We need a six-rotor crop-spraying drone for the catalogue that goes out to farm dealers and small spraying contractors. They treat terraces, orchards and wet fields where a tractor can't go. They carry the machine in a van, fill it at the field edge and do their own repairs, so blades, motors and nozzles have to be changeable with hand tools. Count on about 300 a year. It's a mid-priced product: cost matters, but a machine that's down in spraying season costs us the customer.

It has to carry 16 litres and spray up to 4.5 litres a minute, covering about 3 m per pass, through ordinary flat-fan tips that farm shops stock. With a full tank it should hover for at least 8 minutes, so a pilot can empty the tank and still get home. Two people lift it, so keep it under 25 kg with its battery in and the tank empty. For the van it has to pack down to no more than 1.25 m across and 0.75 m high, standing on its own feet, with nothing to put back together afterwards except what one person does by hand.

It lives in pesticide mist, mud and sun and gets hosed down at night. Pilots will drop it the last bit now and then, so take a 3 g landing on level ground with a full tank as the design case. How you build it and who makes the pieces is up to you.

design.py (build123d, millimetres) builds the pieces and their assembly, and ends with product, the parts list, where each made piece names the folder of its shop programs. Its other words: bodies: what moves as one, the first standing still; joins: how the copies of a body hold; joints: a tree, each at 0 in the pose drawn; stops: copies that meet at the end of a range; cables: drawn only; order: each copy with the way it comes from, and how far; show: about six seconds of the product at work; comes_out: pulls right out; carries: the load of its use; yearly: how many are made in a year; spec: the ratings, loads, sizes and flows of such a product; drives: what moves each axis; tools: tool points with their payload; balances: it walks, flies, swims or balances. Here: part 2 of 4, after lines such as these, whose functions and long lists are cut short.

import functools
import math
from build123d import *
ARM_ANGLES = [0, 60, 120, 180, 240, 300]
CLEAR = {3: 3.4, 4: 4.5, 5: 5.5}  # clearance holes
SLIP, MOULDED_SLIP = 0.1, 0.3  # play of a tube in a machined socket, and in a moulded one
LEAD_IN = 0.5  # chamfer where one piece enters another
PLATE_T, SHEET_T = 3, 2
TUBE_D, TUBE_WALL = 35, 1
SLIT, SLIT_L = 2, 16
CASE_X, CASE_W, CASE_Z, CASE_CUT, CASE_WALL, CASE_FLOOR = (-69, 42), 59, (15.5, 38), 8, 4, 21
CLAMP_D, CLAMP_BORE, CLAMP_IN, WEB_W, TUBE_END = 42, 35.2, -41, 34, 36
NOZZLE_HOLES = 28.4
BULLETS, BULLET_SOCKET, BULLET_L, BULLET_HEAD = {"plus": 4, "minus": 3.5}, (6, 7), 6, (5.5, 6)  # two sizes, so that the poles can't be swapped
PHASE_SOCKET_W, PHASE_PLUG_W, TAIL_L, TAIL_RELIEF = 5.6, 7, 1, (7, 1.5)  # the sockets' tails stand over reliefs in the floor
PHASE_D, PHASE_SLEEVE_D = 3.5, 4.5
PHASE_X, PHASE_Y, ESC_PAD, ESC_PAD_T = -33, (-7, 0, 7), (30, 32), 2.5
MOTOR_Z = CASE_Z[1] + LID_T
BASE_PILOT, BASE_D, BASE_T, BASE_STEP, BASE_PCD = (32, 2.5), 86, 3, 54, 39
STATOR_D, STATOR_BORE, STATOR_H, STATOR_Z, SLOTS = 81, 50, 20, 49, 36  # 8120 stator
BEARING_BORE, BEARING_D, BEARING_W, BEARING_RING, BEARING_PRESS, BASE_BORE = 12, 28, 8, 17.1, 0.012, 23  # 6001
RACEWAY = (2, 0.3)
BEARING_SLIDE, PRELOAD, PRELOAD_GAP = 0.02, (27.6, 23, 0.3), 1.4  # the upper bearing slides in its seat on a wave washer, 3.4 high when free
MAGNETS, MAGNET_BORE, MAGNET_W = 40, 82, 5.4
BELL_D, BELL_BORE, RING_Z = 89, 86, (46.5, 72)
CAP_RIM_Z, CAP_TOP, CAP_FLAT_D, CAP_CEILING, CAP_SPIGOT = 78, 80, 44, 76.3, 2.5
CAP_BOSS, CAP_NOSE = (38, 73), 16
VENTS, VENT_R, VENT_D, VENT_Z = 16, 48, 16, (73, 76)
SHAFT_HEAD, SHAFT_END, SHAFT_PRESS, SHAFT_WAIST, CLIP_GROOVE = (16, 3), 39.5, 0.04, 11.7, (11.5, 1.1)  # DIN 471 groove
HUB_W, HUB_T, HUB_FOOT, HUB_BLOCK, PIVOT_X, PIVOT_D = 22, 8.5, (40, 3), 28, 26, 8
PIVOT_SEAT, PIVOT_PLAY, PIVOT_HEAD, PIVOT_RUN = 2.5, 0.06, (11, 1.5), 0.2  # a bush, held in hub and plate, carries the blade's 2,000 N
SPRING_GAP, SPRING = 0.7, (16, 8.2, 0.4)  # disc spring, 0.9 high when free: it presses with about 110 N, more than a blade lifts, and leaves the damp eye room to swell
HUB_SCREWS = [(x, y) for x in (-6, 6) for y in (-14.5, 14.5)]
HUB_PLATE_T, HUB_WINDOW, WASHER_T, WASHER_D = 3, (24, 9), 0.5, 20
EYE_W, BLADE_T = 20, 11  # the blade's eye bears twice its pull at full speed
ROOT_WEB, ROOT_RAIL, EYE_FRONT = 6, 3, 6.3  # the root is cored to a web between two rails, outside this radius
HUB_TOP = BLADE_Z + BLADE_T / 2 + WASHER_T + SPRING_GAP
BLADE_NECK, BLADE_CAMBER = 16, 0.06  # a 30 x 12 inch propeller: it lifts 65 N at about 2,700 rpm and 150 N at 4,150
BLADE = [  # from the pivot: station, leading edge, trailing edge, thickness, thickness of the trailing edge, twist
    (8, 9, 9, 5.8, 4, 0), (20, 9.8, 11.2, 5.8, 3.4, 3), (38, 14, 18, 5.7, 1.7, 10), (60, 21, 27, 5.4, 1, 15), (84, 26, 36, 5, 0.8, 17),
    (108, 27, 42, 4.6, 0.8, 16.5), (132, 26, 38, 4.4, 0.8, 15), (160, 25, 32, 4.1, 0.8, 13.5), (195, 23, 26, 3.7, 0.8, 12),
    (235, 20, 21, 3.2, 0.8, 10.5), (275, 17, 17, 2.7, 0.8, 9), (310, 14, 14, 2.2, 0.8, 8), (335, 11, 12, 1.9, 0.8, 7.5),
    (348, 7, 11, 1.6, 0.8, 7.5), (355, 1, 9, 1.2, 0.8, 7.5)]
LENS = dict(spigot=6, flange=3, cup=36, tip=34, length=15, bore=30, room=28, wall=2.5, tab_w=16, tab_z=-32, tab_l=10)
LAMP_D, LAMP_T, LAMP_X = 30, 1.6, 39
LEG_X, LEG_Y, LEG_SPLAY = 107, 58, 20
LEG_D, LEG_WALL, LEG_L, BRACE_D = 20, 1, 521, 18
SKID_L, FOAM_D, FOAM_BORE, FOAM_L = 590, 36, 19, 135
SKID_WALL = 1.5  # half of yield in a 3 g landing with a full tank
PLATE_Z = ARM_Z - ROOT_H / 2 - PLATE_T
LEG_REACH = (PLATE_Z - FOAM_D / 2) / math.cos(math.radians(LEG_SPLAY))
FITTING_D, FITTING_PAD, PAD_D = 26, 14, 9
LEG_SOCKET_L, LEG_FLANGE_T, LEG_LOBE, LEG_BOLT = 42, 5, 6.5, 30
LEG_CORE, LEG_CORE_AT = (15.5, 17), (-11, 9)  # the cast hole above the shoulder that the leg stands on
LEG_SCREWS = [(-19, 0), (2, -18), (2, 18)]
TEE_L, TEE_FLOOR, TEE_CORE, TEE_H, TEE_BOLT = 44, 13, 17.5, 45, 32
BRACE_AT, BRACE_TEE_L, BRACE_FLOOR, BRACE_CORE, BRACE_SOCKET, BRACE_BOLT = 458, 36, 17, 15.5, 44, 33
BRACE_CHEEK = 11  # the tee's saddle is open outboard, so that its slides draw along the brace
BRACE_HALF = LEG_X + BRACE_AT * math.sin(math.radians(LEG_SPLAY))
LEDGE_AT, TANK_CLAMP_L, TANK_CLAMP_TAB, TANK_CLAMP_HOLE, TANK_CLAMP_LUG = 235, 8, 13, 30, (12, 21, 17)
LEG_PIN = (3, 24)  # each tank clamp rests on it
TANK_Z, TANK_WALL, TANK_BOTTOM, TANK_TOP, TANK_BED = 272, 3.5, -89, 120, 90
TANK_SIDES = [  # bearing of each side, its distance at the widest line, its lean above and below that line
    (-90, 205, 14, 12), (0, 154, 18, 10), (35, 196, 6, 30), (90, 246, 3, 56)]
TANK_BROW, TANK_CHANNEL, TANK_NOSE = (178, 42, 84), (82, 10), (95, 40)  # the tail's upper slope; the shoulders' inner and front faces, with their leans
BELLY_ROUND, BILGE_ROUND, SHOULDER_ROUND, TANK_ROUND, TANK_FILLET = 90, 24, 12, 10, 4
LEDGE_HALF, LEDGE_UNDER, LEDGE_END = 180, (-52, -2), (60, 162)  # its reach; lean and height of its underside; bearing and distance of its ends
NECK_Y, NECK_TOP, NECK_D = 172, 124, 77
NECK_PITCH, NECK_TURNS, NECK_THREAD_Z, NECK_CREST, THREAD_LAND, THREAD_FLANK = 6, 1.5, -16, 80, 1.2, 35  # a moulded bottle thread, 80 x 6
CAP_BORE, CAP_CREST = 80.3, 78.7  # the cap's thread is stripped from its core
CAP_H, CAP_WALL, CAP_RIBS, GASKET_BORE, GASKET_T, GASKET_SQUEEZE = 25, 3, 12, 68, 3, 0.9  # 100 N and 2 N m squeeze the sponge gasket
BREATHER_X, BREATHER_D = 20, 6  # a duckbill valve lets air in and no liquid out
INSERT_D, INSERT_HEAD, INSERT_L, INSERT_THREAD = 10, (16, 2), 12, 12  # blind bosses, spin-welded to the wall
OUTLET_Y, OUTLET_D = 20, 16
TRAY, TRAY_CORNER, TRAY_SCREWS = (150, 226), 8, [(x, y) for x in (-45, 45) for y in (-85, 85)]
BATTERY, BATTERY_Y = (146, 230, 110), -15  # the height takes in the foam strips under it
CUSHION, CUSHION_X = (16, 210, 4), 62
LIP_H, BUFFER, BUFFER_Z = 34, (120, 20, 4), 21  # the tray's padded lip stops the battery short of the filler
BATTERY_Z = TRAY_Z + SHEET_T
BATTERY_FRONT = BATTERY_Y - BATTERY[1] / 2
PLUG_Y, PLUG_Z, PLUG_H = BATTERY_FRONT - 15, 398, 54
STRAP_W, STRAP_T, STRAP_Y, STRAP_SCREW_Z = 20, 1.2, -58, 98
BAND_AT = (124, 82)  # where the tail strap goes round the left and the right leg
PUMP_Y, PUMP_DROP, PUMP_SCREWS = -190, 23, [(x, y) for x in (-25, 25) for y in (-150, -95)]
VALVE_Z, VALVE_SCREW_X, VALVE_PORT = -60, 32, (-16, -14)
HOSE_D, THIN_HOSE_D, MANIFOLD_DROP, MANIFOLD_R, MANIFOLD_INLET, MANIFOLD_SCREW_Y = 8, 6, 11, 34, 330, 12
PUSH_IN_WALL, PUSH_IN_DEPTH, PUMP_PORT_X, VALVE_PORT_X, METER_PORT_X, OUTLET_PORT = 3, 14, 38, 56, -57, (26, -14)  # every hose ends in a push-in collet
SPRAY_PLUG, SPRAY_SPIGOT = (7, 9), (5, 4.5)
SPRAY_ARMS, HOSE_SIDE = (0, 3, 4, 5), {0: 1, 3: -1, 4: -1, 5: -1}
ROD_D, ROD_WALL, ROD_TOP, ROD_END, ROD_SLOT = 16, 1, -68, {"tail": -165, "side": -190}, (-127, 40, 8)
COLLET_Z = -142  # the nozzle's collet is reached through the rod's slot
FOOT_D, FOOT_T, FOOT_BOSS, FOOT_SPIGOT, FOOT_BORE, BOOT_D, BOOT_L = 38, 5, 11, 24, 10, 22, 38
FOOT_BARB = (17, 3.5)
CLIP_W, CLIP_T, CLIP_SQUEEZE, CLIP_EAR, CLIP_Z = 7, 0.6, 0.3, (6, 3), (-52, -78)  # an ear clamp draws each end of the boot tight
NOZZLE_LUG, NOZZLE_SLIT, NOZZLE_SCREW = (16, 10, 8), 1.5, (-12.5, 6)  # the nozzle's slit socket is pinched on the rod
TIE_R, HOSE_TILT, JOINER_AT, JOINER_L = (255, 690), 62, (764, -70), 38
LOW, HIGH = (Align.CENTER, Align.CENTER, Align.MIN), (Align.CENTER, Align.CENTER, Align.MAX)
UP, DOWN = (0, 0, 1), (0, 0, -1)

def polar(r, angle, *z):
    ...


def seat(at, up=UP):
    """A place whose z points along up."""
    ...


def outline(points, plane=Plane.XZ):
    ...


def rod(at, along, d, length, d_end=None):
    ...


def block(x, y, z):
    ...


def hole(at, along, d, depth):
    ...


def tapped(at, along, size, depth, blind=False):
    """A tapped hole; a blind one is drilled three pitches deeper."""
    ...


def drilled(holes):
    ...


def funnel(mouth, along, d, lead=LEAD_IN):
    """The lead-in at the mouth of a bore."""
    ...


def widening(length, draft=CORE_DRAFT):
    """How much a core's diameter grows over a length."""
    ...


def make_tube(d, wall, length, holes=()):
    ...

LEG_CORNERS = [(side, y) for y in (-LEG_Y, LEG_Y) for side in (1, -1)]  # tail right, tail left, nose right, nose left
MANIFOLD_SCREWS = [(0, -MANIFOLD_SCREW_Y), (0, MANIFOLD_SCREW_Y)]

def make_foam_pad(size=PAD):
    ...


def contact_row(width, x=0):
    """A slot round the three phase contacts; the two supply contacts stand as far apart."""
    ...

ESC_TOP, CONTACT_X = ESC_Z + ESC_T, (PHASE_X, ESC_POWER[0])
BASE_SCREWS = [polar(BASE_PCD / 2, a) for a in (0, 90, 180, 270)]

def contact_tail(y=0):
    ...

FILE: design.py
def make_phase_socket():
    with BuildPart() as socket:
        extrude(contact_row(PHASE_SOCKET_W), amount=BULLET_SOCKET[1])
        add([contact_tail(y) for y in PHASE_Y])
        add([rod((0, y, BULLET_SOCKET[1]), DOWN, BULLETS["plus"], BULLET_L + 0.5) for y in PHASE_Y], mode=Mode.SUBTRACT)
    return socket.part


PHASE_PLUG_Z = ESC_TOP + BULLET_SOCKET[1] + 0.4


def make_phase_plug():
    """The winding's ends are soldered into its hollow pins before the lid goes on; the lid then plugs it in."""
    with BuildPart() as plug:
        extrude(contact_row(PHASE_PLUG_W), amount=MOTOR_Z - PHASE_PLUG_Z)
        add([rod((0, y, 0), DOWN, BULLETS["plus"], BULLET_L) for y in PHASE_Y])
        chamfer(plug.edges().group_by(Axis.Z)[0], 2 * LEAD_IN)
    return plug.part


def lens_form():
    l, face = LENS, CASE_X[1]
    with BuildPart() as form:
        revolve(outline([(face - l["spigot"], 0), (face - l["spigot"], TUBE_D / 2 - 0.4), (face - l["spigot"] + 0.6, TUBE_D / 2 - 0.03), (face, TUBE_D / 2 + 0.05), (face, CLAMP_D / 2),
                         (face + l["flange"], CLAMP_D / 2 - 0.05), (face + l["flange"], l["cup"] / 2), (face + l["length"], l["tip"] / 2), (face + l["length"], 0)], Plane.XY), Axis.X)
        fillet(form.edges().group_by(Axis.X)[-1], 3)
        with BuildSketch(Plane.YZ.offset(face)):
            with Locations((0, (l["tab_z"] - 8) / 2)):
                RectangleRounded(l["tab_w"], -l["tab_z"] - 8, 3)
        extrude(amount=l["tab_l"], taper=2)
    return form.part


def lens_hollows():
    l, face = LENS, CASE_X[1]
    with BuildPart() as hollows:
        revolve(outline([(face - l["spigot"], 0), (face - l["spigot"], l["bore"] / 2 + 0.15), (LAMP_X + LAMP_T, l["bore"] / 2 + 0.05), (LAMP_X + LAMP_T, l["room"] / 2 + 0.3),
                         (face + l["length"] - l["wall"] - 1, l["room"] / 2), (face + l["length"] - l["wall"], l["room"] / 2 - 1), (face + l["length"] - l["wall"], 0)], Plane.XY), Axis.X)
        with BuildSketch(Plane.YZ.offset(face)):
            with Locations((0, (l["tab_z"] + l["wall"] - 19) / 2)):
                RectangleRounded(l["tab_w"] - 2 * l["wall"], -l["tab_z"] - l["wall"] - 19, 1.2)
        extrude(amount=l["tab_l"] - l["wall"], taper=2)
    return hollows.part


def make_lamp_lens():
    with BuildPart() as lens:
        add(lens_form())
        add(lens_hollows(), mode=Mode.SUBTRACT)
    return lens.part


def make_lamp_board():
    with BuildPart() as board:
        Cylinder(LAMP_D / 2, LAMP_T, align=LOW)
    return board.part


STATOR_TOP = STATOR_Z + STATOR_H
PRELOAD_Z, SHAFT_WAIST_Z = STATOR_TOP - BEARING_W - PRELOAD_GAP, (MOTOR_Z + BEARING_W + 0.5, STATOR_TOP - BEARING_W - 0.5)
BASE_HOLES = [tapped((x, y, MOTOR_Z), UP, 4, 10, blind=True) for x, y in BASE_SCREWS]
PHASE_HOLES = [hole((PHASE_X, y, MOTOR_Z), UP, PHASE_SLEEVE_D, BASE_T) for y in PHASE_Y]


def motor_base_section():
    low, drum, pilot = MOTOR_Z - BASE_PILOT[1], (STATOR_BORE - 0.05) / 2, (BASE_PILOT[0] - 0.2) / 2
    tight, free = (BEARING_D - BEARING_PRESS) / 2, (BEARING_D + BEARING_SLIDE) / 2
    return outline([(tight + 0.4, low), (pilot - 0.4, low), (pilot, low + 0.4), (pilot, MOTOR_Z), (BASE_D / 2, MOTOR_Z), (BASE_D / 2, MOTOR_Z + BASE_T), (BASE_STEP / 2, MOTOR_Z + BASE_T),
                    (BASE_STEP / 2, STATOR_Z), (drum, STATOR_Z), (drum, STATOR_TOP - 0.5), (drum - 0.5, STATOR_TOP), (free + 0.4, STATOR_TOP), (free, STATOR_TOP - 0.4),
                    (free, PRELOAD_Z), (BASE_BORE / 2, PRELOAD_Z), (BASE_BORE / 2, MOTOR_Z + BEARING_W), (tight, MOTOR_Z + BEARING_W), (tight, low + 0.4)])


def make_motor_base():
    with BuildPart() as base:
        revolve(motor_base_section(), Axis.Z)
        add(drilled([*BASE_HOLES, *PHASE_HOLES]), mode=Mode.SUBTRACT)
    return base.part


def make_stator():
    with BuildPart() as stator:
        with BuildSketch(Plane.XY.offset(STATOR_Z)):
            Circle(STATOR_D / 2)
            Circle(STATOR_BORE / 2, mode=Mode.SUBTRACT)
            with PolarLocations(STATOR_D / 2, SLOTS, 180 / SLOTS):
                Rectangle(3, 1.6, mode=Mode.SUBTRACT)  # slot openings
        extrude(amount=STATOR_H)
        with BuildSketch(Plane.XY.offset(STATOR_Z - 3)):
            with PolarLocations(33.5, SLOTS):
                Rectangle(10, 4.6)  # a coil on each tooth
        extrude(amount=STATOR_H + 6)
    return stator.part


def make_magnet_ring():  # forty single magnets, drawn as one ring
    with BuildPart() as magnets:
        with BuildSketch(Plane.XY.offset(STATOR_Z)):
            Circle(BELL_BORE / 2 - 0.03)
            Circle(MAGNET_BORE / 2, mode=Mode.SUBTRACT)
            with PolarLocations(MAGNET_BORE / 2, MAGNETS):
                Rectangle(2.6, math.pi * MAGNET_BORE / MAGNETS - MAGNET_W, mode=Mode.SUBTRACT)
        extrude(amount=STATOR_H)
    return magnets.part


def flux_ring_section():
    inner, outer, (low, high), edge = BELL_BORE / 2, BELL_D / 2, RING_Z, 0.3
    return outline([(inner, low + edge), (inner + edge, low), (outer - edge, low), (outer, low + edge), (outer, high - edge), (outer - edge, high), (inner + edge, high), (inner, high - edge)])


def make_flux_ring():
    with BuildPart() as ring:
        revolve(flux_ring_section(), Axis.Z)
    return ring.part


CAP_HOLES = [tapped((x, y, CAP_TOP), DOWN, 3, CAP_TOP - CAP_BOSS[1]) for x, y in HUB_SCREWS]


def bell_cap_section():
    bore, spigot, low = BEARING_BORE / 2, (BELL_BORE - 0.05) / 2, RING_Z[1] - CAP_SPIGOT
    return outline([(bore, CAP_TOP), (CAP_FLAT_D / 2, CAP_TOP), (BELL_D / 2 - 1, CAP_RIM_Z), (BELL_D / 2, CAP_RIM_Z - 1), (BELL_D / 2, RING_Z[1]), (spigot, RING_Z[1]), (spigot, low + 0.3),
                    (spigot - 0.3, low), (MAGNET_BORE / 2, low), (MAGNET_BORE / 2, CAP_CEILING), (CAP_BOSS[0] / 2, CAP_CEILING), (CAP_BOSS[0] / 2, CAP_BOSS[1]),
                    (CAP_NOSE / 2, CAP_BOSS[1]), (CAP_NOSE / 2, STATOR_TOP), (bore, STATOR_TOP)])


def make_bell_cap():
    with BuildPart() as cap:
        revolve(bell_cap_section(), Axis.Z)
        with BuildSketch(Plane.XY.offset(VENT_Z[0])):
            with PolarLocations(VENT_R, VENTS):
                Circle(VENT_D / 2)
        extrude(amount=VENT_Z[1] - VENT_Z[0], mode=Mode.SUBTRACT)
        add(drilled(CAP_HOLES), mode=Mode.SUBTRACT)
    return cap.part


def motor_shaft_section():
    r, tight, head, groove = BEARING_BORE / 2 + 0.005, (BEARING_BORE + SHAFT_PRESS) / 2, (SHAFT_HEAD[0] - 0.05) / 2, CLIP_GROOVE[0] / 2
    top, (low, high) = CAP_TOP + SHAFT_HEAD[1], SHAFT_WAIST_Z
    return outline([(0, SHAFT_END), (r - 0.5, SHAFT_END), (r, SHAFT_END + 0.5), (r, MOTOR_Z - CLIP_GROOVE[1]), (groove, MOTOR_Z - CLIP_GROOVE[1]), (groove, MOTOR_Z), (r, MOTOR_Z),
                    (r, low), (SHAFT_WAIST / 2, low), (SHAFT_WAIST / 2, high), (r, high), (r, STATOR_TOP), (tight, STATOR_TOP + 1), (tight, CAP_TOP), (head, CAP_TOP), (head, top - 0.5), (head - 0.5, top), (0, top)])


def make_motor_shaft():
    with BuildPart() as shaft:
        revolve(motor_shaft_section(), Axis.Z)
    return shaft.part


def raceway(play):  # the balls are drawn as a ridge of the outer ring that runs in the inner ring's groove
    (width, depth), r = RACEWAY, BEARING_RING / 2 + play
    low, high = (BEARING_W - width) / 2 + play, (BEARING_W + width) / 2 - play
    return [(r, low), (r - depth, low), (r - depth, high), (r, high)]


def make_bearing_inner():
    with BuildPart() as ring:
        revolve(outline([(BEARING_BORE / 2, 0), (BEARING_RING / 2, 0), *raceway(0), (BEARING_RING / 2, BEARING_W), (BEARING_BORE / 2, BEARING_W)]), Axis.Z)
    return ring.part


def make_bearing_outer():
    with BuildPart() as ring:
        revolve(outline([(BEARING_RING / 2 + 0.05, 0.3), (11.8, 0.3), (11.8, 0), (BEARING_D / 2, 0), (BEARING_D / 2, BEARING_W), (11.8, BEARING_W), (11.8, BEARING_W - 0.3),
                         (BEARING_RING / 2 + 0.05, BEARING_W - 0.3), *raceway(0.05)[::-1]]), Axis.Z)
    return ring.part


def make_circlip():
    inner = CLIP_GROOVE[0] / 2
    with BuildPart() as clip:
        with BuildSketch():
            with Locations((0, 0.36)):
                Circle(inner + 1.44)
            with Locations((-3.35, -0.6 * inner), (3.35, -0.6 * inner)):
                Rectangle(3.4, inner + 3.3, align=(Align.CENTER, Align.MAX))
            Circle(inner + 3.3, mode=Mode.INTERSECT)
            Circle(inner, mode=Mode.SUBTRACT)
            Rectangle(3.3, 2 * inner, align=(Align.CENTER, Align.MAX), mode=Mode.SUBTRACT)
            with Locations((-3.35, -6.5), (3.35, -6.5)):
                Circle(0.85, mode=Mode.SUBTRACT)  # for the pliers
        extrude(amount=1)
    return clip.part


# ================================================================ propeller
HUB_HOLES = [hole((x, y, CAP_TOP + HUB_FOOT[1]), DOWN, CLEAR[3], HUB_FOOT[1]) for x, y in HUB_SCREWS]
PIVOT_Z = CAP_TOP + HUB_T - PIVOT_SEAT
PIVOT_SEATS = [hole((x, 0, CAP_TOP + HUB_T), DOWN, PIVOT_D, PIVOT_SEAT) for x in (-PIVOT_X, PIVOT_X)]
PIVOT_HOLES = [tapped((x, 0, PIVOT_Z), DOWN, 4, PIVOT_Z - CAP_TOP) for x in (-PIVOT_X, PIVOT_X)]


def hub_foot():
    with BuildSketch(Plane.XY.offset(CAP_TOP)) as foot:
        SlotCenterToCenter(2 * PIVOT_X, HUB_W)
        Circle(HUB_FOOT[0] / 2)
        fillet([v for v in foot.vertices() if abs(v.X) < PIVOT_X - 1], 5.5)
    return foot.sketch


def make_hub():
    with BuildPart() as hub:
        extrude(hub_foot(), amount=HUB_FOOT[1])
        with BuildSketch(Plane.XY.offset(CAP_TOP)):
            SlotCenterToCenter(2 * PIVOT_X, HUB_W)
        extrude(amount=HUB_T)
        add(block((-HUB_BLOCK / 2, HUB_BLOCK / 2), (-HUB_W / 2, HUB_W / 2), (CAP_TOP, HUB_TOP)))  # its corners stop the blades
        add(rod((0, 0, CAP_TOP), UP, SHAFT_HEAD[0], HUB_TOP - CAP_TOP), mode=Mode.SUBTRACT)  # centres on the shaft's head
        add(drilled(HUB_HOLES + PIVOT_SEATS + PIVOT_HOLES), mode=Mode.SUBTRACT)
    return hub.part


HUB_PLATE_HOLES = [hole((x, 0, HUB_PLATE_T), DOWN, PIVOT_D, HUB_PLATE_T) for x in (-PIVOT_X, PIVOT_X)]


def make_hub_plate():
    with BuildPart() as plate:
        with BuildSketch():
            SlotCenterToCenter(2 * PIVOT_X, HUB_W)
            SlotOverall(*HUB_WINDOW, mode=Mode.SUBTRACT)
        extrude(amount=HUB_PLATE_T)
        add(drilled(HUB_PLATE_HOLES), mode=Mode.SUBTRACT)
    return plate.part


def chord_point(row, u, lift=0.0, hand=1):
    """The point u of the way from the leading to the trailing edge, lift above the camber line."""
    x, lead, trail, _, _, twist = row
    along, turn = lead - u * (lead + trail), math.radians(twist)
    up = lift + BLADE_CAMBER * (lead + trail) * min(twist / 6, 1) * (4 * u * (1 - u) - 0.7)
    return Vector(x, hand * (along * math.cos(turn) - up * math.sin(turn)), along * math.sin(turn) + up * math.cos(turn))


def aerofoil(row, hand):
    """A four-digit section with a blunt trailing edge."""
    thick, edge = row[3:5]
    half = lambda u: 5 * (thick - 0.35 * edge) * (0.2969 * math.sqrt(u) - 0.126 * u - 0.3516 * u**2 + 0.2843 * u**3 - 0.1036 * u**4) + edge * u / 2
    steps = range(-8, 9)
    points = [chord_point(row, u := (k / 8) ** 2, math.copysign(half(u), k), hand) for k in steps]
    return Wire([Edge.make_spline(points, parameters=[float(k) for k in steps]), Edge.make_line(points[-1], points[0])])


@functools.cache
def make_blade(hand):
    with BuildPart() as blade:
        with BuildSketch() as root:
            with Locations((-EYE_W / 2, 0)):
                Rectangle(EYE_W / 2 + BLADE_NECK, EYE_W, align=(Align.MIN, Align.CENTER))
            fillet(root.vertices().group_by(Axis.X)[0], EYE_W / 2 - 0.5)
            fillet(root.vertices().group_by(Axis.X)[-1], 2)
        extrude(amount=BLADE_T / 2, both=True, taper=1)
        with BuildSketch(mode=Mode.PRIVATE) as coring:
            with Locations((EYE_FRONT / 3, 0)):
                Rectangle(BLADE_NECK, EYE_W - 2 * ROOT_RAIL, align=(Align.MIN, Align.CENTER))
            Circle(EYE_FRONT, mode=Mode.SUBTRACT)
            fillet(coring.vertices().group_by(Axis.X)[0], 0.4)
        for way in (1, -1):
            extrude(Pos(0, 0, way * ROOT_WEB / 2) * coring.sketch, amount=(BLADE_T - ROOT_WEB) / 2, dir=(0, 0, way), mode=Mode.SUBTRACT)
        add(Solid.make_loft([aerofoil(row, hand) for row in BLADE]))
        Cylinder((PIVOT_D + PIVOT_RUN) / 2, BLADE_T, mode=Mode.SUBTRACT)
    return blade.part


PIVOT_L = round(HUB_TOP + HUB_PLATE_T - PIVOT_Z, 2)


def pivot_bush_section():
    bore, r, head, top = CLEAR[4] / 2, (PIVOT_D - PIVOT_PLAY) / 2, PIVOT_HEAD[0] / 2, PIVOT_L + PIVOT_HEAD[1]
    return outline([(bore, 0), (r - 0.3, 0), (r, 0.3), (r, PIVOT_L), (head, PIVOT_L), (head, top - 0.4), (head - 0.4, top), (bore, top)])


def make_pivot_bush():
    with BuildPart() as bush:
        revolve(pivot_bush_section(), Axis.Z)
    return bush.part


def make_blade_spring():
    """Drawn as fitted; its outer edge bears on the shim."""
    outside, bore, thick = SPRING
    with BuildPart() as spring:
        revolve(outline([(outside / 2, 0), (outside / 2, thick), (bore / 2, SPRING_GAP), (bore / 2, SPRING_GAP - thick)]), Axis.Z)
    return spring.part


def make_blade_washer():
    return make_tube(WASHER_D, (WASHER_D - PIVOT_D - PIVOT_RUN) / 2, WASHER_T)


# ================================================================ landing gear; z runs up the leg, x points outboard
SPLAY = Rot(0, -LEG_SPLAY, 0)
LEVEL = Rot(0, LEG_SPLAY, 0)  # the plate's axes, seen from a leg
LEG_BORE, TEE_BORE = LEG_D + SLIP, LEG_D + MOULDED_SLIP
LEG_FOOT = LEG_REACH - TEE_FLOOR
LEG_SEAT = dict(hole((0, 0, -LEG_SOCKET_L), UP, LEG_BORE, round(LEG_SOCKET_L - LEG_FOOT + LEG_L, 2)), blind=True, countersink=LEG_BORE + 2 * LEAD_IN)
SOCKET_PAD = FITTING_D / 2 + 0.27
LEG_SOCKET_HOLES = [*[tapped((LEVEL * Pos(x, y, 0)).position, Plane(LEVEL).z_dir * -1, 4, LEG_FLANGE_T) for x, y in LEG_SCREWS], hole((0, -SOCKET_PAD, -LEG_BOLT), (0, 1, 0), CLEAR[3], 2 * SOCKET_PAD)]


def leg_socket_form():
    with BuildPart() as form:
        with BuildSketch(Plane.XY.offset(12)) as flange:
            Circle(FITTING_D / 2 + 3.5)
            with Locations(*[(x * math.cos(math.radians(LEG_SPLAY)), y) for x, y in LEG_SCREWS]):
                Circle(LEG_LOBE + 0.5)
            fillet(flange.vertices(), 8)
        extrude(amount=-26, taper=1.5)
        split(bisect_by=Plane(LEVEL).offset(-LEG_FLANGE_T), keep=Keep.TOP)
        add(rod((0, 0, -LEG_SOCKET_L), UP, FITTING_D, LEG_SOCKET_L + 12, FITTING_D + 2 * (LEG_SOCKET_L + 12) * math.tan(math.radians(1))))
        split(bisect_by=Plane(LEVEL), keep=Keep.BOTTOM)
    return form.part


def leg_socket_core():
    return rod((0, 0, LEG_CORE_AT[0]), UP, LEG_CORE[0], LEG_CORE_AT[1] - LEG_CORE_AT[0], LEG_CORE[1])


def make_leg_socket():
    r, mouth, shoulder = LEG_BORE / 2, -LEG_SOCKET_L, LEG_SEAT["depth"] - LEG_SOCKET_L
    with BuildPart() as socket:
        add(leg_socket_form())
        add(leg_socket_core(), mode=Mode.SUBTRACT)
        revolve(outline([(0, mouth), (r + LEAD_IN, mouth), (r, mouth + LEAD_IN), (r, shoulder), (0, shoulder + 0.6 * r)]), Axis.Z, mode=Mode.SUBTRACT)
        add(drilled(LEG_SOCKET_HOLES), mode=Mode.SUBTRACT)
    return socket.part


LEG_PIN_AT = LEDGE_AT - INSERT_HEAD[1] + LEG_PIN[0] / 2
LEG_HOLES = [hole((-LEG_D / 2, 0, TEE_BOLT - TEE_FLOOR), (1, 0, 0), CLEAR[3], LEG_D),
             *[hole((0, -LEG_D / 2, LEG_FOOT - s), (0, 1, 0), d, LEG_D) for s, d in ((BRACE_AT, CLEAR[3]), (LEG_PIN_AT, LEG_PIN[0]), (LEG_BOLT, CLEAR[3]))]]
SKID_HOLES = [hole((-LEG_D / 2, 0, SKID_L / 2 + y), (1, 0, 0), CLEAR[3], LEG_D) for y in (-LEG_Y, LEG_Y)]
BRACE_L = round(2 * (BRACE_HALF - BRACE_FLOOR))
BRACE_HOLES = [hole((0, -BRACE_D / 2, BRACE_L / 2 + side * (BRACE_HALF - BRACE_BOLT)), (0, 1, 0), CLEAR[3], BRACE_D) for side in (-1, 1)]


def make_leg():
    return make_tube(LEG_D, LEG_WALL, LEG_L, LEG_HOLES)


def make_skid():
    return make_tube(LEG_D, SKID_WALL, SKID_L, SKID_HOLES)


def make_brace():
    return make_tube(BRACE_D, LEG_WALL, BRACE_L, BRACE_HOLES)


def make_skid_sleeve():
    return make_tube(FOAM_D, (FOAM_D - FOAM_BORE) / 2, FOAM_L)


def bolt_pads(places, along):
    """A drafted pad for the bolt's head and for its nut."""
    return [rod(at, Vector(along) * side, PAD_D + 1, FITTING_PAD, PAD_D) for at in places for side in (1, -1)]


TEE_BOLTS = [(0, 0, 0), (0, 0, TEE_BOLT)]
TEE_HOLES = [hole(Vector(at) - Vector(FITTING_PAD, 0, 0), (1, 0, 0), CLEAR[3], 2 * FITTING_PAD) for at in TEE_BOLTS]


def skid_tee_form():
    with BuildPart() as form:
        add(rod((0, -TEE_L / 2, 0), (0, 1, 0), FITTING_D + 0.6, TEE_L))
        add(rod((0, 0, 0), UP, FITTING_D, TEE_H))
        add(bolt_pads(TEE_BOLTS, (1, 0, 0)))
    return form.part


def skid_tee_cores():
    """The skid's bore from each end, and the leg's socket."""
    halves = [rod((0, 0, 0), (0, side, 0), TEE_BORE, TEE_L / 2) + funnel((0, side * TEE_L / 2, 0), (0, -side, 0), TEE_BORE) for side in (1, -1)]
    throat = rod((0, 0, 0), UP, TEE_CORE, TEE_FLOOR) - rod((0, -TEE_L, 0), (0, 1, 0), TEE_BORE, 2 * TEE_L)
    return [*halves, rod((0, 0, TEE_FLOOR), UP, TEE_BORE, TEE_H - TEE_FLOOR) + funnel((0, 0, TEE_H), DOWN, TEE_BORE) + throat]


def make_skid_tee():
    with BuildPart() as tee:
        add(skid_tee_form())
        for core in skid_tee_cores():
            add(core, mode=Mode.SUBTRACT)
        add(drilled(TEE_HOLES), mode=Mode.SUBTRACT)
    return tee.part


BRACE_BOLTS = [(0, 0, 0), (-BRACE_BOLT, 0, 0)]
BRACE_TEE_HOLES = [hole((x, -FITTING_PAD, 0), (0, 1, 0), CLEAR[3], 2 * FITTING_PAD) for x, _, _ in BRACE_BOLTS]


def saddle(d, reach):
    """Round the leg's inboard side, and straight on outboard."""
    with BuildPart() as solid:
        with BuildSketch(Plane(SPLAY)):
            Circle(d / 2)
            Rectangle(reach, d, align=(Align.MIN, Align.CENTER))
        extrude(amount=2 * BRACE_TEE_L, both=True)
    return solid.part


def brace_tee_form():
    """x runs along the brace, and the leg leans through the origin."""
    outside = saddle(FITTING_D, FITTING_D)
    with BuildPart() as form:
        with BuildSketch(Plane.XZ.rotated((0, -LEG_SPLAY, 0))):
            with Locations((BRACE_CHEEK, 0)):
                RectangleRounded(2 * FITTING_D, BRACE_TEE_L, 8, align=(Align.MAX, Align.CENTER))
        extrude(amount=FITTING_D, both=True, taper=1.5)
        add(outside, mode=Mode.INTERSECT)
        add(rod((0, 0, 0), (-1, 0, 0), BRACE_D + 6, BRACE_SOCKET))
        add(bolt_pads(BRACE_BOLTS, (0, 1, 0)))
    return form.part


def brace_tee_cores():
    """The leg's saddle, and the brace's socket."""
    floor, bore, leg = BRACE_FLOOR - MOULDED_SLIP, BRACE_D + MOULDED_SLIP, saddle(TEE_BORE, 3 * FITTING_D)
    throat = rod((0, 0, 0), (-1, 0, 0), BRACE_CORE, floor) - leg
    return leg, rod((-floor, 0, 0), (-1, 0, 0), bore, BRACE_SOCKET - floor) + funnel((-BRACE_SOCKET, 0, 0), (1, 0, 0), bore) + throat


def make_brace_tee():
    form, cores = brace_tee_form(), brace_tee_cores()
    with BuildPart() as tee:
        add(form)
        for core in cores:
            add(core, mode=Mode.SUBTRACT)
        add(drilled(BRACE_TEE_HOLES), mode=Mode.SUBTRACT)
    return tee.part


def tank_clamp_section():
    lug_w, lug_x, _ = TANK_CLAMP_LUG
    with BuildSketch() as flat:
        Circle(FITTING_D / 2)
        with Locations((-TANK_CLAMP_HOLE / 2, 0)):
            SlotCenterToCenter(TANK_CLAMP_HOLE, TANK_CLAMP_TAB)
        Rectangle(lug_x, lug_w, align=(Align.MIN, Align.CENTER))
        fillet([v for v in flat.vertices() if abs(v.X) < FITTING_D / 2], 3.2)
        Circle(LEG_BORE / 2, mode=Mode.SUBTRACT)
        Rectangle(lug_x, SLIT, align=(Align.MIN, Align.CENTER), mode=Mode.SUBTRACT)
    return flat.sketch


TANK_CLAMP_JAW = (TANK_CLAMP_LUG[0] - SLIT) / 2
TANK_CLAMP_HOLES = [hole((-TANK_CLAMP_HOLE, 0, TANK_CLAMP_L), DOWN, CLEAR[4], TANK_CLAMP_L),
                    hole((TANK_CLAMP_LUG[2], -TANK_CLAMP_LUG[0] / 2, TANK_CLAMP_L / 2), (0, 1, 0), CLEAR[3], TANK_CLAMP_JAW),
                    tapped((TANK_CLAMP_LUG[2], TANK_CLAMP_LUG[0] / 2, TANK_CLAMP_L / 2), (0, -1, 0), 3, TANK_CLAMP_JAW)]


def make_tank_clamp():
    with BuildPart() as clamp:
        extrude(tank_clamp_section(), amount=TANK_CLAMP_L)
        add(funnel((0, 0, 0), UP, LEG_BORE), mode=Mode.SUBTRACT)
        add(drilled(TANK_CLAMP_HOLES), mode=Mode.SUBTRACT)
    return clamp.part


LEGS = [Pos(side * LEG_X, y, PLATE_Z) * Rot(0, 0, 90 - 90 * side) * SPLAY for side, y in LEG_CORNERS]


# ================================================================ tank
def side_face(bearing, distance, lean, z=0):
    """A flat side: it looks toward bearing, stands distance off the axis at height z, and leans in above there by lean."""
    return Plane(origin=polar(distance, bearing, z), z_dir=polar(math.cos(math.radians(lean)), bearing, math.sin(math.radians(lean))))


def rounded(faces, radius, wall):
    """The solid within these faces, all its edges rounded, and a wall smaller."""
    with BuildPart() as solid:
        Box(900, 900, 900)
        for face in faces:
            split(bisect_by=face.offset(-radius), keep=Keep.BOTTOM)
        offset(amount=radius - wall, kind=Kind.ARC)
    return solid.part


def bottle_thread(root, crest, z):
    """A right-handed ridge from one diameter to another, which starts at height z; its crest falls away from the flank that bears."""
    bears = math.copysign(1, root - crest)
    foot = THREAD_LAND / 2 + abs(root - crest) / 2 * math.tan(math.radians(THREAD_FLANK))
    section = outline([(d / 2, z + bears * up) for d, up in ((root, -foot), (crest + 0.4 * bears, -THREAD_LAND / 2), (crest, THREAD_LAND / 2), (root, foot))])
    quarter = Solid.sweep(section.face(), Wire([Edge.make_helix(NECK_PITCH, NECK_PITCH / 4, crest / 2, (0, 0, z))]), is_frenet=True)
    return [Pos(0, 0, n * NECK_PITCH / 4) * Rot(0, 0, 90 * n) * quarter for n in range(round(4 * NECK_TURNS))]


TANK = Pos(0, 0, TANK_Z)
IN_TANK = TANK.inverse()
LEDGE = Plane(IN_TANK * LEGS[0] * Pos(0, 0, -LEDGE_AT))


def tank_deck(wall):
    """All that lies between the bottom and the battery's bed with its two shoulders."""
    shoulder = rounded([Plane.XY.offset(TANK_TOP), side_face(180, -TANK_CHANNEL[0], TANK_CHANNEL[1], TANK_BED), side_face(90, *TANK_NOSE, TANK_BED),
                        side_face(0, 300, 0), side_face(-90, 300, 0), Plane((0, 0, 0), z_dir=DOWN)], SHOULDER_ROUND, wall)
    with BuildPart() as deck:
        add(block((-400, 400), (-400, 400), (TANK_BOTTOM + wall, TANK_BED - wall)))
        add([shoulder, shoulder.mirror(Plane.YZ)])
        fillet(deck.edges(Select.NEW), TANK_FILLET + wall)
    return deck.part


@functools.cache
def tank_form(wall=0):
    """The tank's outside, or with a wall its inside."""
    sides = [side_face(b, distance, lean) for bearing, distance, above, below in TANK_SIDES for b in ((bearing,) if abs(bearing) == 90 else (bearing, 180 - bearing)) for lean in (above, -below)]
    belly, deck = rounded([*sides, side_face(-90, *TANK_BROW)], BELLY_ROUND, wall), tank_deck(wall)
    ledge = rounded([LEDGE, side_face(0, LEDGE_HALF, 0), side_face(0, LEDGE_HALF, *LEDGE_UNDER), side_face(180, -100, 0),
                     *[side_face(side * LEDGE_END[0], LEDGE_END[1], 0) for side in (1, -1)]], TANK_ROUND, wall)
    with BuildPart() as form:
        add(belly)
        add(deck, mode=Mode.INTERSECT)
        fillet(form.faces().sort_by(Axis.Z)[0].edges(), BILGE_ROUND - wall)
        fillet([e for e in new_edges(belly, deck, combined=form.part) if e.center().Z > 0], TANK_ROUND - wall)
        add([ledge, ledge.mirror(Plane.YZ), rod((0, NECK_Y, NECK_TOP), DOWN, NECK_D - 2 * wall, NECK_TOP - TANK_BED + TANK_ROUND)])
        fillet(form.edges(Select.NEW), TANK_FILLET + wall)
    return form.part


NECK = Pos(0, NECK_Y, NECK_TOP)


def neck_thread():
    return [NECK * quarter for quarter in bottle_thread(NECK_D - 0.4, NECK_CREST, NECK_THREAD_Z)]


def on_side(bearing, lean, across, z):
    """A place on one of the tank's sides, with x level and z pointing out."""
    row = next(r for r in TANK_SIDES if r[0] in (bearing, 180 - bearing))
    face = side_face(bearing, row[1], lean)
    level = Vector(polar(1, bearing + 90))
    return Plane(origin=Vector(polar(row[1] - z * math.tan(math.radians(lean)), bearing, z)) + level * across, x_dir=level, z_dir=face.z_dir).location


VALVE_SEAT = on_side(-90, -TANK_SIDES[0][3], 0, VALVE_Z)
_, FLANK_X, FLANK_LEAN, _ = TANK_SIDES[1]
STRAP_SEATS = [on_side(0, FLANK_LEAN, STRAP_Y, STRAP_SCREW_Z), on_side(180, FLANK_LEAN, -STRAP_Y, STRAP_SCREW_Z)]
LEDGE_SEATS = [IN_TANK * leg * Pos(-TANK_CLAMP_HOLE, 0, -LEDGE_AT) for leg in LEGS]
TRAY_SEATS = [Pos(x, y + BATTERY_Y, TANK_BED) for x, y in TRAY_SCREWS]

PUMP_SEATS = [seat((x, y, TANK_BOTTOM), DOWN) for x, y in PUMP_SCREWS]
VALVE_SEATS = [VALVE_SEAT * Pos(x, 0, 0) for x in (-VALVE_SCREW_X, VALVE_SCREW_X)]
INSERT_SEATS = LEDGE_SEATS + TRAY_SEATS + PUMP_SEATS + VALVE_SEATS + STRAP_SEATS
TANK_HOLES = [*[hole(at.position, Plane(at).z_dir * -1, INSERT_D, 6) for at in INSERT_SEATS], hole((0, OUTLET_Y, TANK_BOTTOM), UP, OUTLET_D, 6)]


def make_tank():
    outside, inside, ridge = tank_form(), tank_form(TANK_WALL), neck_thread()
    with BuildPart() as tank:
        add([outside, *ridge])
        add(inside, mode=Mode.SUBTRACT)
        add(drilled(TANK_HOLES), mode=Mode.SUBTRACT)
    return tank.part


CAP_RIM, CAP_LIFT = CAP_WALL - CAP_H, GASKET_T - GASKET_SQUEEZE  # the cap's heights count from the underside of its crown


def tank_cap_form():
    outer = CAP_BORE / 2 + CAP_WALL
    with BuildPart() as form:
        add(rod((0, 0, CAP_RIM), UP, 2 * outer + widening(CAP_H, 1), CAP_H, 2 * outer))
        fillet(form.edges().group_by(Axis.Z)[-1], CAP_WALL + 0.8)
        with BuildSketch(Plane.XY.offset(CAP_RIM)):
            with PolarLocations(outer, CAP_RIBS):
                SlotOverall(5, 2.2)  # grip ribs
        extrude(amount=CAP_H - 5, taper=1)
    return form.part


def tank_cap_core():
    """The hollow with the vent, less the thread, whose upper flank lies against the lower one of the neck's."""
    below = THREAD_LAND + (NECK_CREST - CAP_CREST) / 2 * math.tan(math.radians(THREAD_FLANK)) + 0.02
    ridge = bottle_thread(CAP_BORE + 1.2, CAP_CREST, NECK_THREAD_Z - CAP_LIFT - below)
    with BuildPart() as core:
        add(rod((0, 0, 0), DOWN, CAP_BORE, -CAP_RIM, CAP_BORE + widening(-CAP_RIM)))
        fillet(core.edges().group_by(Axis.Z)[-1], 0.8)
        add(rod((BREATHER_X, 0, 0), UP, BREATHER_D, CAP_WALL))
        add(ridge, mode=Mode.SUBTRACT)
    return core.part


def make_tank_cap():
    form, core = tank_cap_form(), tank_cap_core()
    with BuildPart() as cap:
        add(form)
        add(core, mode=Mode.SUBTRACT)
    return cap.part


def make_vent_valve():
    """Its flange lies on z = 0, and its barb under the cap's crown."""
    neck, under = BREATHER_D / 2 + 0.05, -CAP_WALL
    with BuildPart() as valve:
        revolve(outline([(1.5, 1.2), (4.4, 1.2), (5, 0), (neck, 0), (neck, under), (neck + 0.5, under), (neck - 0.5, under - 1.5), (0.9, under - 7), (0, under - 7), (0, under - 6.5), (1.5, under)]), Axis.Z)
    return valve.part


def make_cap_gasket():
    return make_tube(CAP_BORE + 0.2, (CAP_BORE + 0.2 - GASKET_BORE) / 2, GASKET_T)


def make_tank_insert():
    with BuildPart() as insert:
        Cylinder(INSERT_HEAD[0] / 2, INSERT_HEAD[1], align=LOW)
        Cylinder(INSERT_D / 2, INSERT_L, align=HIGH)
        chamfer(insert.edges().group_by(Axis.Z)[0], 2 * LEAD_IN)
        add(rod((0, 0, INSERT_HEAD[1]), DOWN, 4, INSERT_THREAD), mode=Mode.SUBTRACT)
    return insert.part


LIP_Y = BATTERY[1] / 2 + BUFFER[2]


def tray_openings():
    with BuildSketch() as flat:
        with GridLocations(60, 18, 2, 8):
            SlotOverall(44, 10)
        with Locations(*TRAY_SCREWS):
            Circle(CLEAR[4] / 2)
    return flat.sketch


def make_battery_tray():
    with BuildPart() as tray:
        with BuildSketch(Plane.YZ):
            with BuildLine():
                FilletPolyline((-TRAY[1] / 2, SHEET_T), (LIP_Y, SHEET_T), (LIP_Y, LIP_H), radius=SHEET_T)
                offset(amount=SHEET_T, side=Side.RIGHT)
            make_face()
        extrude(amount=TRAY[0] / 2, both=True)
        fillet(tray.edges().filter_by(Axis.Z).group_by(Axis.Y)[0] + tray.edges().filter_by(Axis.Y).group_by(Axis.Z)[-1], TRAY_CORNER)
        extrude(tray_openings(), amount=SHEET_T, mode=Mode.SUBTRACT)
    return tray.part


# ================================================================ battery
PLUG_PINS, PLUG_PIN_D = (-8, 8), 10


def make_battery_cushion():
    return make_foam_pad(CUSHION)


def make_battery_buffer():
    return make_foam_pad(BUFFER)


def make_battery():
    w, l, h = BATTERY
    front, socket_top = -l / 2, PLUG_Z - BATTERY_Z
    with BuildPart() as pack:
        add(block((-w / 2, w / 2), (front, -front), (CUSHION[2], h)))
        fillet(pack.edges(), 4)
        for y in (front + 22, -front - 22):  # seams of the end caps
            add(block((-w, w), (y - 0.6, y + 0.6), (h - 0.8, h)), mode=Mode.SUBTRACT)
        add(block((-42, 30), (front, front + 0.8), (10, h - 10)), mode=Mode.SUBTRACT)  # gauge panel
        add(block((-17, 17), (front - 26, front + 1), (socket_top - 12, socket_top)))  # power socket
        add([rod((x, PLUG_Y - BATTERY_Y, socket_top), DOWN, PLUG_PIN_D, 9) for x in PLUG_PINS], mode=Mode.SUBTRACT)
        add(block((21, 58), (front - 18, front + 1), (37, 57)))  # outlet of the charging lead
    return pack.part


def make_battery_plug():
    with BuildPart() as plug:
        for z, w in ((0, 32), (PLUG_H / 2, 32), (PLUG_H, 21)):
            with BuildSketch(Plane.XY.offset(z)):
                RectangleRounded(w, 18, 4)
        loft(ruled=True)
        add([rod((x, 0, 0), DOWN, PLUG_PIN_D, 8) for x in PLUG_PINS])
    return plug.part


def make_charge_plug():
    with BuildPart() as plug:
        for z, w in ((0, 18), (12, 32), (48, 32)):
            with BuildSketch(Plane.XY.offset(z)):
                RectangleRounded(w, 16, 3)
        loft(ruled=True)
        add(block((-12, 12), (-5, 5), (38, 48)), mode=Mode.SUBTRACT)
    return plug.part


def make_battery_strap():  # two halves that overlap on top of the battery and peel apart, drawn as one
    top, lean = BATTERY_Z + BATTERY[2] - TANK_Z, math.radians(FLANK_LEAN)
    on_wall = lambda z: (FLANK_X - z * math.tan(lean) + INSERT_HEAD[1] / math.cos(lean), z)
    path = [on_wall(STRAP_SCREW_Z - 12), on_wall(TANK_TOP - 2), (BATTERY[0] / 2 - 0.4, top)]
    with BuildPart() as strap:
        with BuildSketch(Plane.XZ.offset(-STRAP_Y)):
            with BuildLine():
                Polyline(*path, *[(-x, z) for x, z in path[::-1]])
                offset(amount=STRAP_T, side=Side.RIGHT)
            make_face()
        extrude(amount=STRAP_W / 2, both=True)
        add(drilled([hole(at.position, Plane(at).z_dir, CLEAR[4], 4) for at in STRAP_SEATS]), mode=Mode.SUBTRACT)
    return strap.part


def make_tail_strap():  # its ends peel open at the legs, drawn closed
    left, right = (LEGS[1] * Pos(0, 0, -BAND_AT[0])), (LEGS[0] * Pos(0, 0, -BAND_AT[1]))
    face, corner = BATTERY_FRONT - STRAP_T / 2, BATTERY[0] / 2
    path = [left.position + Vector(0, -LEG_D / 2 + 1, 0), (-corner - 1, face, 408), (0, face, 428), (corner + 1, face, 448), right.position + Vector(0, -LEG_D / 2 + 1, 0)]
    with BuildPart() as strap:
        for p in path:
            with BuildSketch(Plane(origin=p, x_dir=(0, 1, 0), z_dir=(1, 0, 0))):
                Rectangle(STRAP_T, STRAP_W)
        loft(ruled=True)
        with Locations(left, right):
            Cylinder(LEG_D / 2 + STRAP_T, STRAP_W + 2)
            Cylinder(LEG_D / 2, 3 * STRAP_W, mode=Mode.SUBTRACT)
    return strap.part


# ================================================================ spray system
PUMP_Z = TANK_Z + TANK_BOTTOM - INSERT_HEAD[1] - PUMP_DROP


def push_in(mouth, out, length, hose=HOSE_D):
    """A push-in port: body, neck and release collar."""
    r = hose / 2 + PUSH_IN_WALL
    section = [(0, 0), (r - 0.5, 0), (r - 0.5, -1.5), (r - 2, -1.5), (r - 2, -3), (r, -3), (r, -length), (0, -length)]
    return seat(mouth, out) * Solid.revolve(Face(Wire.make_polygon([(x, 0, z) for x, z in section])), 360, Axis.Z)


def hose_seat(mouth, out, hose=HOSE_D):
    return rod(mouth, -Vector(out), hose, PUSH_IN_DEPTH)


def spray_spigot():
    """Keyed by a flat."""
    d, length = SPRAY_SPIGOT
    return rod((0, 0, 0), DOWN, d, length) - block((d / 2 - 0.6, d), (-d, d), (-length, 0))


def make_spray_plug():
    d, length = SPRAY_PLUG
    with BuildPart() as plug:
        Cylinder(d / 2, length, align=LOW)
        chamfer(plug.edges().group_by(Axis.Z)[-1], 1)
        add(spray_spigot())
    return plug.part


PUMP_SOCKET, VALVE_SOCKET, METER_SOCKET = seat((-19, PUMP_Y + 108, 0), (-1, 0, 0)), seat((-23, -0.5, 12), (-1, 0, 0)), seat((-14.5, 21, 2), (0, 1, 0))


def pump_rotor(play):
    """Shaft, armature and eccentric; with play, the room that they turn in."""
    return [rod((0, PUMP_Y + 20 - play, 0), (0, 1, 0), 5 + play, 97 + 2 * play), rod((0, PUMP_Y + 50 - 5 * play, 0), (0, 1, 0), 27 + 10 * play, 50 + 10 * play),
            rod((0, PUMP_Y + 25 - 5 * play, 0 if play else 1.5), (0, 1, 0), 16 + 50 * play, 8 + 10 * play)]


def make_pump():
    with BuildPart() as pump:
        add(block((-22, 22), (PUMP_Y - 15, PUMP_Y + 15), (-18, 16)))  # valve head
        fillet(pump.edges().filter_by(Axis.Y), 5)
        add([rod((0, PUMP_Y + 15, 0), (0, 1, 0), 40, 25), rod((0, PUMP_Y + 40, 0), (0, 1, 0), 38, 75), rod((0, PUMP_Y - 15, -4), (0, -1, 0), 18, 5)])
        add([rod((x, PUMP_Y - 15, z), (0, -1, 0), 5.5, 2) for x in (-16, 16) for z in (-12, 10)])  # head screws
        add([block((-31, 31), (PUMP_Y + 32, PUMP_Y + 103), (PUMP_DROP - 3, PUMP_DROP)), block((-8, 8), (PUMP_Y + 32, PUMP_Y + 103), (0, PUMP_DROP))])
        ports = [((side * PUMP_PORT_X, PUMP_Y, 0), (side, 0, 0)) for side in (-1, 1)]
        add([push_in(*port, 20) for port in ports])
        add([hose_seat(*port) for port in ports] + [PUMP_SOCKET * spray_spigot()], mode=Mode.SUBTRACT)
        add([rod((-PUMP_PORT_X, PUMP_Y, 0), (1, 0, 0), 6, 2 * PUMP_PORT_X), *[rod((x, y, PUMP_DROP), DOWN, CLEAR[4], 3) for x, y in PUMP_SCREWS]], mode=Mode.SUBTRACT)
        for room in pump_rotor(0.1):
            add(room, mode=Mode.SUBTRACT)
    return pump.part


def make_pump_shaft():
    with BuildPart() as shaft:
        add(pump_rotor(0))
    return shaft.part


PORT_THREAD = 13.2  # G1/4


def make_valve():
    y, z = VALVE_PORT[0], -VALVE_PORT[1] + 2
    with BuildPart() as valve:
        add(block((-23, 23), (-31, 5), (0, 30)))
        fillet(valve.edges().filter_by(Axis.Z), 3)
        add(block((-39, 39), (-5, 5), (0, 5)))  # mounting flange
        with BuildSketch(Plane.XY.offset(30)):
            with Locations((-5, -13)):
                RectangleRounded(30, 30, 3)  # the coil's cover
        extrude(amount=1.5)
        add([rod((-5, -11, 30), UP, 9, 4), *[rod((16, at, 30), UP, 4.5, 1.5) for at in (-25, -1)]])  # the coil's nut, and the body's screws
        with BuildSketch(Plane.YZ.offset(23)):
            with Locations((y, z)):
                RegularPolygon(10, 6, major_radius=False)
        extrude(amount=18)
        add(push_in((VALVE_PORT_X, y, z), (1, 0, 0), 16))
        add([hose_seat((VALVE_PORT_X, y, z), (1, 0, 0)), VALVE_SOCKET * spray_spigot()], mode=Mode.SUBTRACT)
        add([rod((-23, y, z), (1, 0, 0), 6, VALVE_PORT_X + 23), *[rod((x, 0, 0), UP, CLEAR[4], 5) for x in (-VALVE_SCREW_X, VALVE_SCREW_X)]], mode=Mode.SUBTRACT)
        add(rod((-23, y, z), (1, 0, 0), PORT_THREAD, 11), mode=Mode.SUBTRACT)
    return valve.part


def make_union():
    with BuildPart() as union:
        revolve(outline([(3, -9), (PORT_THREAD / 2, -9), (PORT_THREAD / 2, 0), (12, 0), (12, 16), (10, 18), (10, 32), (PORT_THREAD / 2, 32), (PORT_THREAD / 2, 41), (3, 41)]), Axis.Z)
    return union.part


def make_flow_meter():
    with BuildPart() as meter:
        add(block((-29, 0), (-10, 21), (-11, 12)))
        chamfer(meter.edges().filter_by(Axis.Z), 3)
        add([rod((-14.5 + x, 5.5 + y, 12), UP, 3.6, 1.2) for x in (-10, 10) for y in (-11, 11)])  # the cover's screws
        add(push_in((METER_PORT_X, 0, 0), (-1, 0, 0), 29))
        add([hose_seat((METER_PORT_X, 0, 0), (-1, 0, 0)), METER_SOCKET * spray_spigot()], mode=Mode.SUBTRACT)
        add([rod((0, 0, 0), (-1, 0, 0), 6, -METER_PORT_X), rod((-14.5, 6, 12), DOWN, 16, 1)], mode=Mode.SUBTRACT)
        add(rod((0, 0, 0), (-1, 0, 0), PORT_THREAD, 11), mode=Mode.SUBTRACT)
    return meter.part


def make_meter_cover():
    with BuildPart() as cover:
        Cylinder(8, 2, align=LOW)
    return cover.part


def make_outlet():
    reach, z = OUTLET_PORT
    with BuildPart() as outlet:
        revolve(outline([(0, -22), (7.5, -22), (7.5, -4), (12, -4), (12, 0), (OUTLET_D / 2, 0), (OUTLET_D / 2, 5), (7, 6), (7, 26), (0, 26)]), Axis.Z)
        add(push_in((reach, 0, z), (1, 0, 0), reach))
        add(hose_seat((reach, 0, z), (1, 0, 0)), mode=Mode.SUBTRACT)
        add(rod((0, 0, -17), UP, 8, 41), mode=Mode.SUBTRACT)
        add(rod((0, 0, z), (1, 0, 0), 6, reach), mode=Mode.SUBTRACT)
        add([block((-8, 8), (-2, 2), (z, z + 1.5)) for z in range(7, 23, 3)], mode=Mode.SUBTRACT)  # the strainer's cage, drawn without the 50-mesh screen that is moulded into it
    return outlet.part


MANIFOLD_PORTS = [ARM_ANGLES[k] for k in SPRAY_ARMS] + [MANIFOLD_INLET]


def make_manifold():
    with BuildPart() as manifold:
        Cylinder(20, 2 * MANIFOLD_DROP - 2, align=HIGH)
        for a in MANIFOLD_PORTS:
            add(push_in(polar(MANIFOLD_R, a, -MANIFOLD_DROP), polar(1, a, 0), MANIFOLD_R - 15))
        for a in MANIFOLD_PORTS:
            add(hose_seat(polar(MANIFOLD_R, a, -MANIFOLD_DROP), polar(1, a, 0)), mode=Mode.SUBTRACT)
            add(rod((0, 0, -MANIFOLD_DROP), polar(1, a, 0), 5, MANIFOLD_R), mode=Mode.SUBTRACT)
        add([rod((x, y, 0), DOWN, 3, 7.5) for x, y in MANIFOLD_SCREWS], mode=Mode.SUBTRACT)
    return manifold.part


FOOT_SCREW_HOLES = [hole((x, 0, 0), DOWN, CLEAR[3], FOOT_T) for x in (-NOZZLE_HOLES / 2, NOZZLE_HOLES / 2)]


def rod_foot_section():
    return outline([(FOOT_BORE / 2, 0), (FOOT_D / 2, 0), (FOOT_D / 2, 1 - FOOT_T), (FOOT_D / 2 - 1, -FOOT_T), (BOOT_D / 2, -FOOT_T), (BOOT_D / 2, -FOOT_BOSS), (ROD_D / 2, -FOOT_BOSS),
                    (ROD_D / 2, FOOT_BARB[1] - FOOT_SPIGOT), (FOOT_BARB[0] / 2, FOOT_BARB[1] - FOOT_SPIGOT), (FOOT_BARB[0] / 2, FOOT_BARB[1] - FOOT_SPIGOT - 0.5), (ROD_D / 2 - 0.5, -FOOT_SPIGOT), (FOOT_BORE / 2, -FOOT_SPIGOT)])


def make_rod_foot():
    with BuildPart() as foot:
        revolve(rod_foot_section(), Axis.Z)
        add(drilled(FOOT_SCREW_HOLES), mode=Mode.SUBTRACT)
    return foot.part


def make_rod_boot():
    return make_tube(BOOT_D, (BOOT_D - ROD_D) / 2, BOOT_L)


def make_boot_clip():
    """Drawn crimped, with its ear toward -x."""
    inner, (wide, high) = BOOT_D / 2 - CLIP_SQUEEZE, CLIP_EAR
    with BuildPart() as clip:
        with BuildSketch():
            Circle(inner + CLIP_T)
            with Locations((-inner - high / 2, 0)):
                RectangleRounded(high + CLIP_T, wide, 1)
                RectangleRounded(high - 2 * CLIP_T, wide - 2 * CLIP_T, 0.4, mode=Mode.SUBTRACT)
            Circle(inner, mode=Mode.SUBTRACT)
        extrude(amount=CLIP_W / 2, both=True)
    return clip.part


def make_nozzle_rod(kind):
    z, length, width = ROD_SLOT
    with BuildPart() as tube:
        add(make_tube(ROD_D, ROD_WALL, ROD_TOP - ROD_END[kind]))
        with BuildSketch(Plane.YZ):
            with Locations((0, z - ROD_END[kind])):
                SlotOverall(length, width, rotation=90)  # the hose goes in here
        extrude(amount=-ROD_D, mode=Mode.SUBTRACT)
    return tube.part


NOZZLE_OUTLETS = {"tail": [Pos(0, 0, -44)], "side": [Pos(0, 0, -52) * Rot(side * 35, 0, 0) * Pos(0, 0, -24) for side in (1, -1)]}


def make_nozzle(kind):
    """Body with the anti-drip valve under its knob; the rod ends at z = 0."""
    knob, fork, stem = -24, -44 if kind == "tail" else -52, COLLET_Z - ROD_END[kind]
    with BuildPart() as body:
        add([rod((0, 0, -6), UP, 19.5, 16), rod((0, 0, -6), DOWN, 17, -6 - fork), rod((-9.5, 0, knob), (1, 0, 0), 23, 23)])
        add([rod((13, 0, knob), (1, 0, 0), 29, 14), rod((27, 0, knob), (1, 0, 0), 16, 11, 14)])
        with Locations(Plane.YZ.offset(20) * Pos(0, knob)):
            with PolarLocations(14.5, 10):
                Box(2, 2.5, 12)  # grip ribs
        if kind == "side":
            with Locations((0, 0, fork)):
                Sphere(10)
        for at in NOZZLE_OUTLETS[kind]:
            add(at * rod((0, 0, -10), UP, 16, 11 if kind == "tail" else 34))
        reach, wide, high = NOZZLE_LUG
        add(block((-reach, 0), (-wide / 2, wide / 2), (10 - high, 10)))
        add([rod((0, 0, 0), UP, ROD_D + SLIP, 10), block((-reach, 0), (-NOZZLE_SLIT / 2, NOZZLE_SLIT / 2), (0, 10))], mode=Mode.SUBTRACT)
        add(rod((NOZZLE_SCREW[0], -wide / 2, NOZZLE_SCREW[1]), (0, 1, 0), CLEAR[3], wide), mode=Mode.SUBTRACT)
        add(push_in((0, 0, stem), UP, stem, THIN_HOSE_D))
        add(hose_seat((0, 0, stem), UP, THIN_HOSE_D), mode=Mode.SUBTRACT)
        add(rod((0, 0, stem), DOWN, 3.2, stem + 1 - fork), mode=Mode.SUBTRACT)
        for at in NOZZLE_OUTLETS[kind]:
            add(at * rod((0, 0, -10), UP, 3.2, 11 if kind == "tail" else 34), mode=Mode.SUBTRACT)
    return body.part


def make_nozzle_cap():
    with BuildPart() as cap:
        revolve(outline([(8, 0), (13, 0), (13, -12), (9.5, -15), (8.5, -21), (5, -21), (5, -12), (8, -12)]), Axis.Z)
        for x in ((-17, -12), (12, 17)):
            add(block(x, (-2, 2), (-10, 0)))  # wings of the bayonet
    return cap.part


def make_nozzle_tip():
    with BuildPart() as tip:
        revolve(outline([(1.6, -10), (7.5, -10), (7.5, -12), (5, -12), (5, -23), (3.5, -25), (0.6, -25), (0.6, -22), (1.6, -21)]), Axis.Z)
        add(block((-6, 6), (-0.5, 0.5), (-25, -23)), mode=Mode.SUBTRACT)  # the fan slot
    return tip.part


def make_hose_joiner():
    half = JOINER_L / 2 - 4
    with BuildPart() as joiner:
        revolve(outline([(HOSE_D / 2, -half), (7, -half), (7, -3), (5.2, -1), (5.2, 2), (6, 4), (6, half), (HOSE_D / 2, half)]), Axis.Z)
    return joiner.part


def make_joiner_collet():
    return make_tube(13, (13 - HOSE_D) / 2, 4)


HOSE_OFF = (TUBE_D + HOSE_D) / 2


def make_hose_tie():
    """Drawn round the arm and the hose, which lies toward -y."""
    def loop(grow):
        arm, hose = TUBE_D / 2 + grow, HOSE_D / 2 + grow
        lean = math.degrees(math.asin((arm - hose) / HOSE_OFF))
        (a, b), (c, d) = polar(arm, -lean), polar(hose, -lean)
        with BuildSketch() as flat:
            with BuildLine():
                ThreePointArc((a, b), (0, arm), (-a, b))
                Line((-a, b), (-c, d - HOSE_OFF))
                ThreePointArc((-c, d - HOSE_OFF), (0, -HOSE_OFF - hose), (c, d - HOSE_OFF))
                Line((c, d - HOSE_OFF), (a, b))
            make_face()
        return flat.sketch

    with BuildPart() as tie:
        extrude(loop(1.2), amount=1.8, both=True)
        with PolarLocations(TUBE_D / 2 + 2.5, 1, 0):
            Box(4, 6, 6)  # ratchet head
        extrude(loop(0), amount=4, both=True, mode=Mode.SUBTRACT)
    return tie.part


# ================================================================ standard parts
@functools.cache
def make_screw(d, length, button=False):
    """ISO 4762, or ISO 7380 with a button head."""
    head, high, key = {3: (5.7, 1.65, 2), 4: (7.6, 2.2, 2.5)}[d] if button else {3: (5.5, 3, 2.5), 4: (7, 4, 3)}[d]
    crown = [(head / 2, 0.15 * high), (0.45 * head, 0.4 * high), (0.35 * head, 0.75 * high), (0.23 * head, high)] if button else [(head / 2, 0.9 * high), (0.45 * head, high)]
    with BuildPart() as screw:
        revolve(outline([(0, -length), (0.38 * d, -length), (d / 2, 0.12 * d - length), (d / 2, 0), (head / 2, 0), *crown, (0, high)]), Axis.Z)
        with BuildSketch(Plane.XY.offset(high)):
            RegularPolygon(key / 2, 6, major_radius=False)
        extrude(amount=-0.55 * high, mode=Mode.SUBTRACT)
    return screw.part


def make_nut(d, flats, high, collar=0):
    with BuildPart() as nut:
        with BuildSketch():
            RegularPolygon(flats / 2, 6, major_radius=False)
        extrude(amount=high)
        if collar:
            add(rod((0, 0, high), UP, 0.95 * flats, collar, 0.8 * flats))  # nylon insert
        Cylinder(d / 2, 4 * high, mode=Mode.SUBTRACT)
    return nut.part


def make_spacer(d, thread, length):
    return make_tube(d, (d - thread) / 2, length)
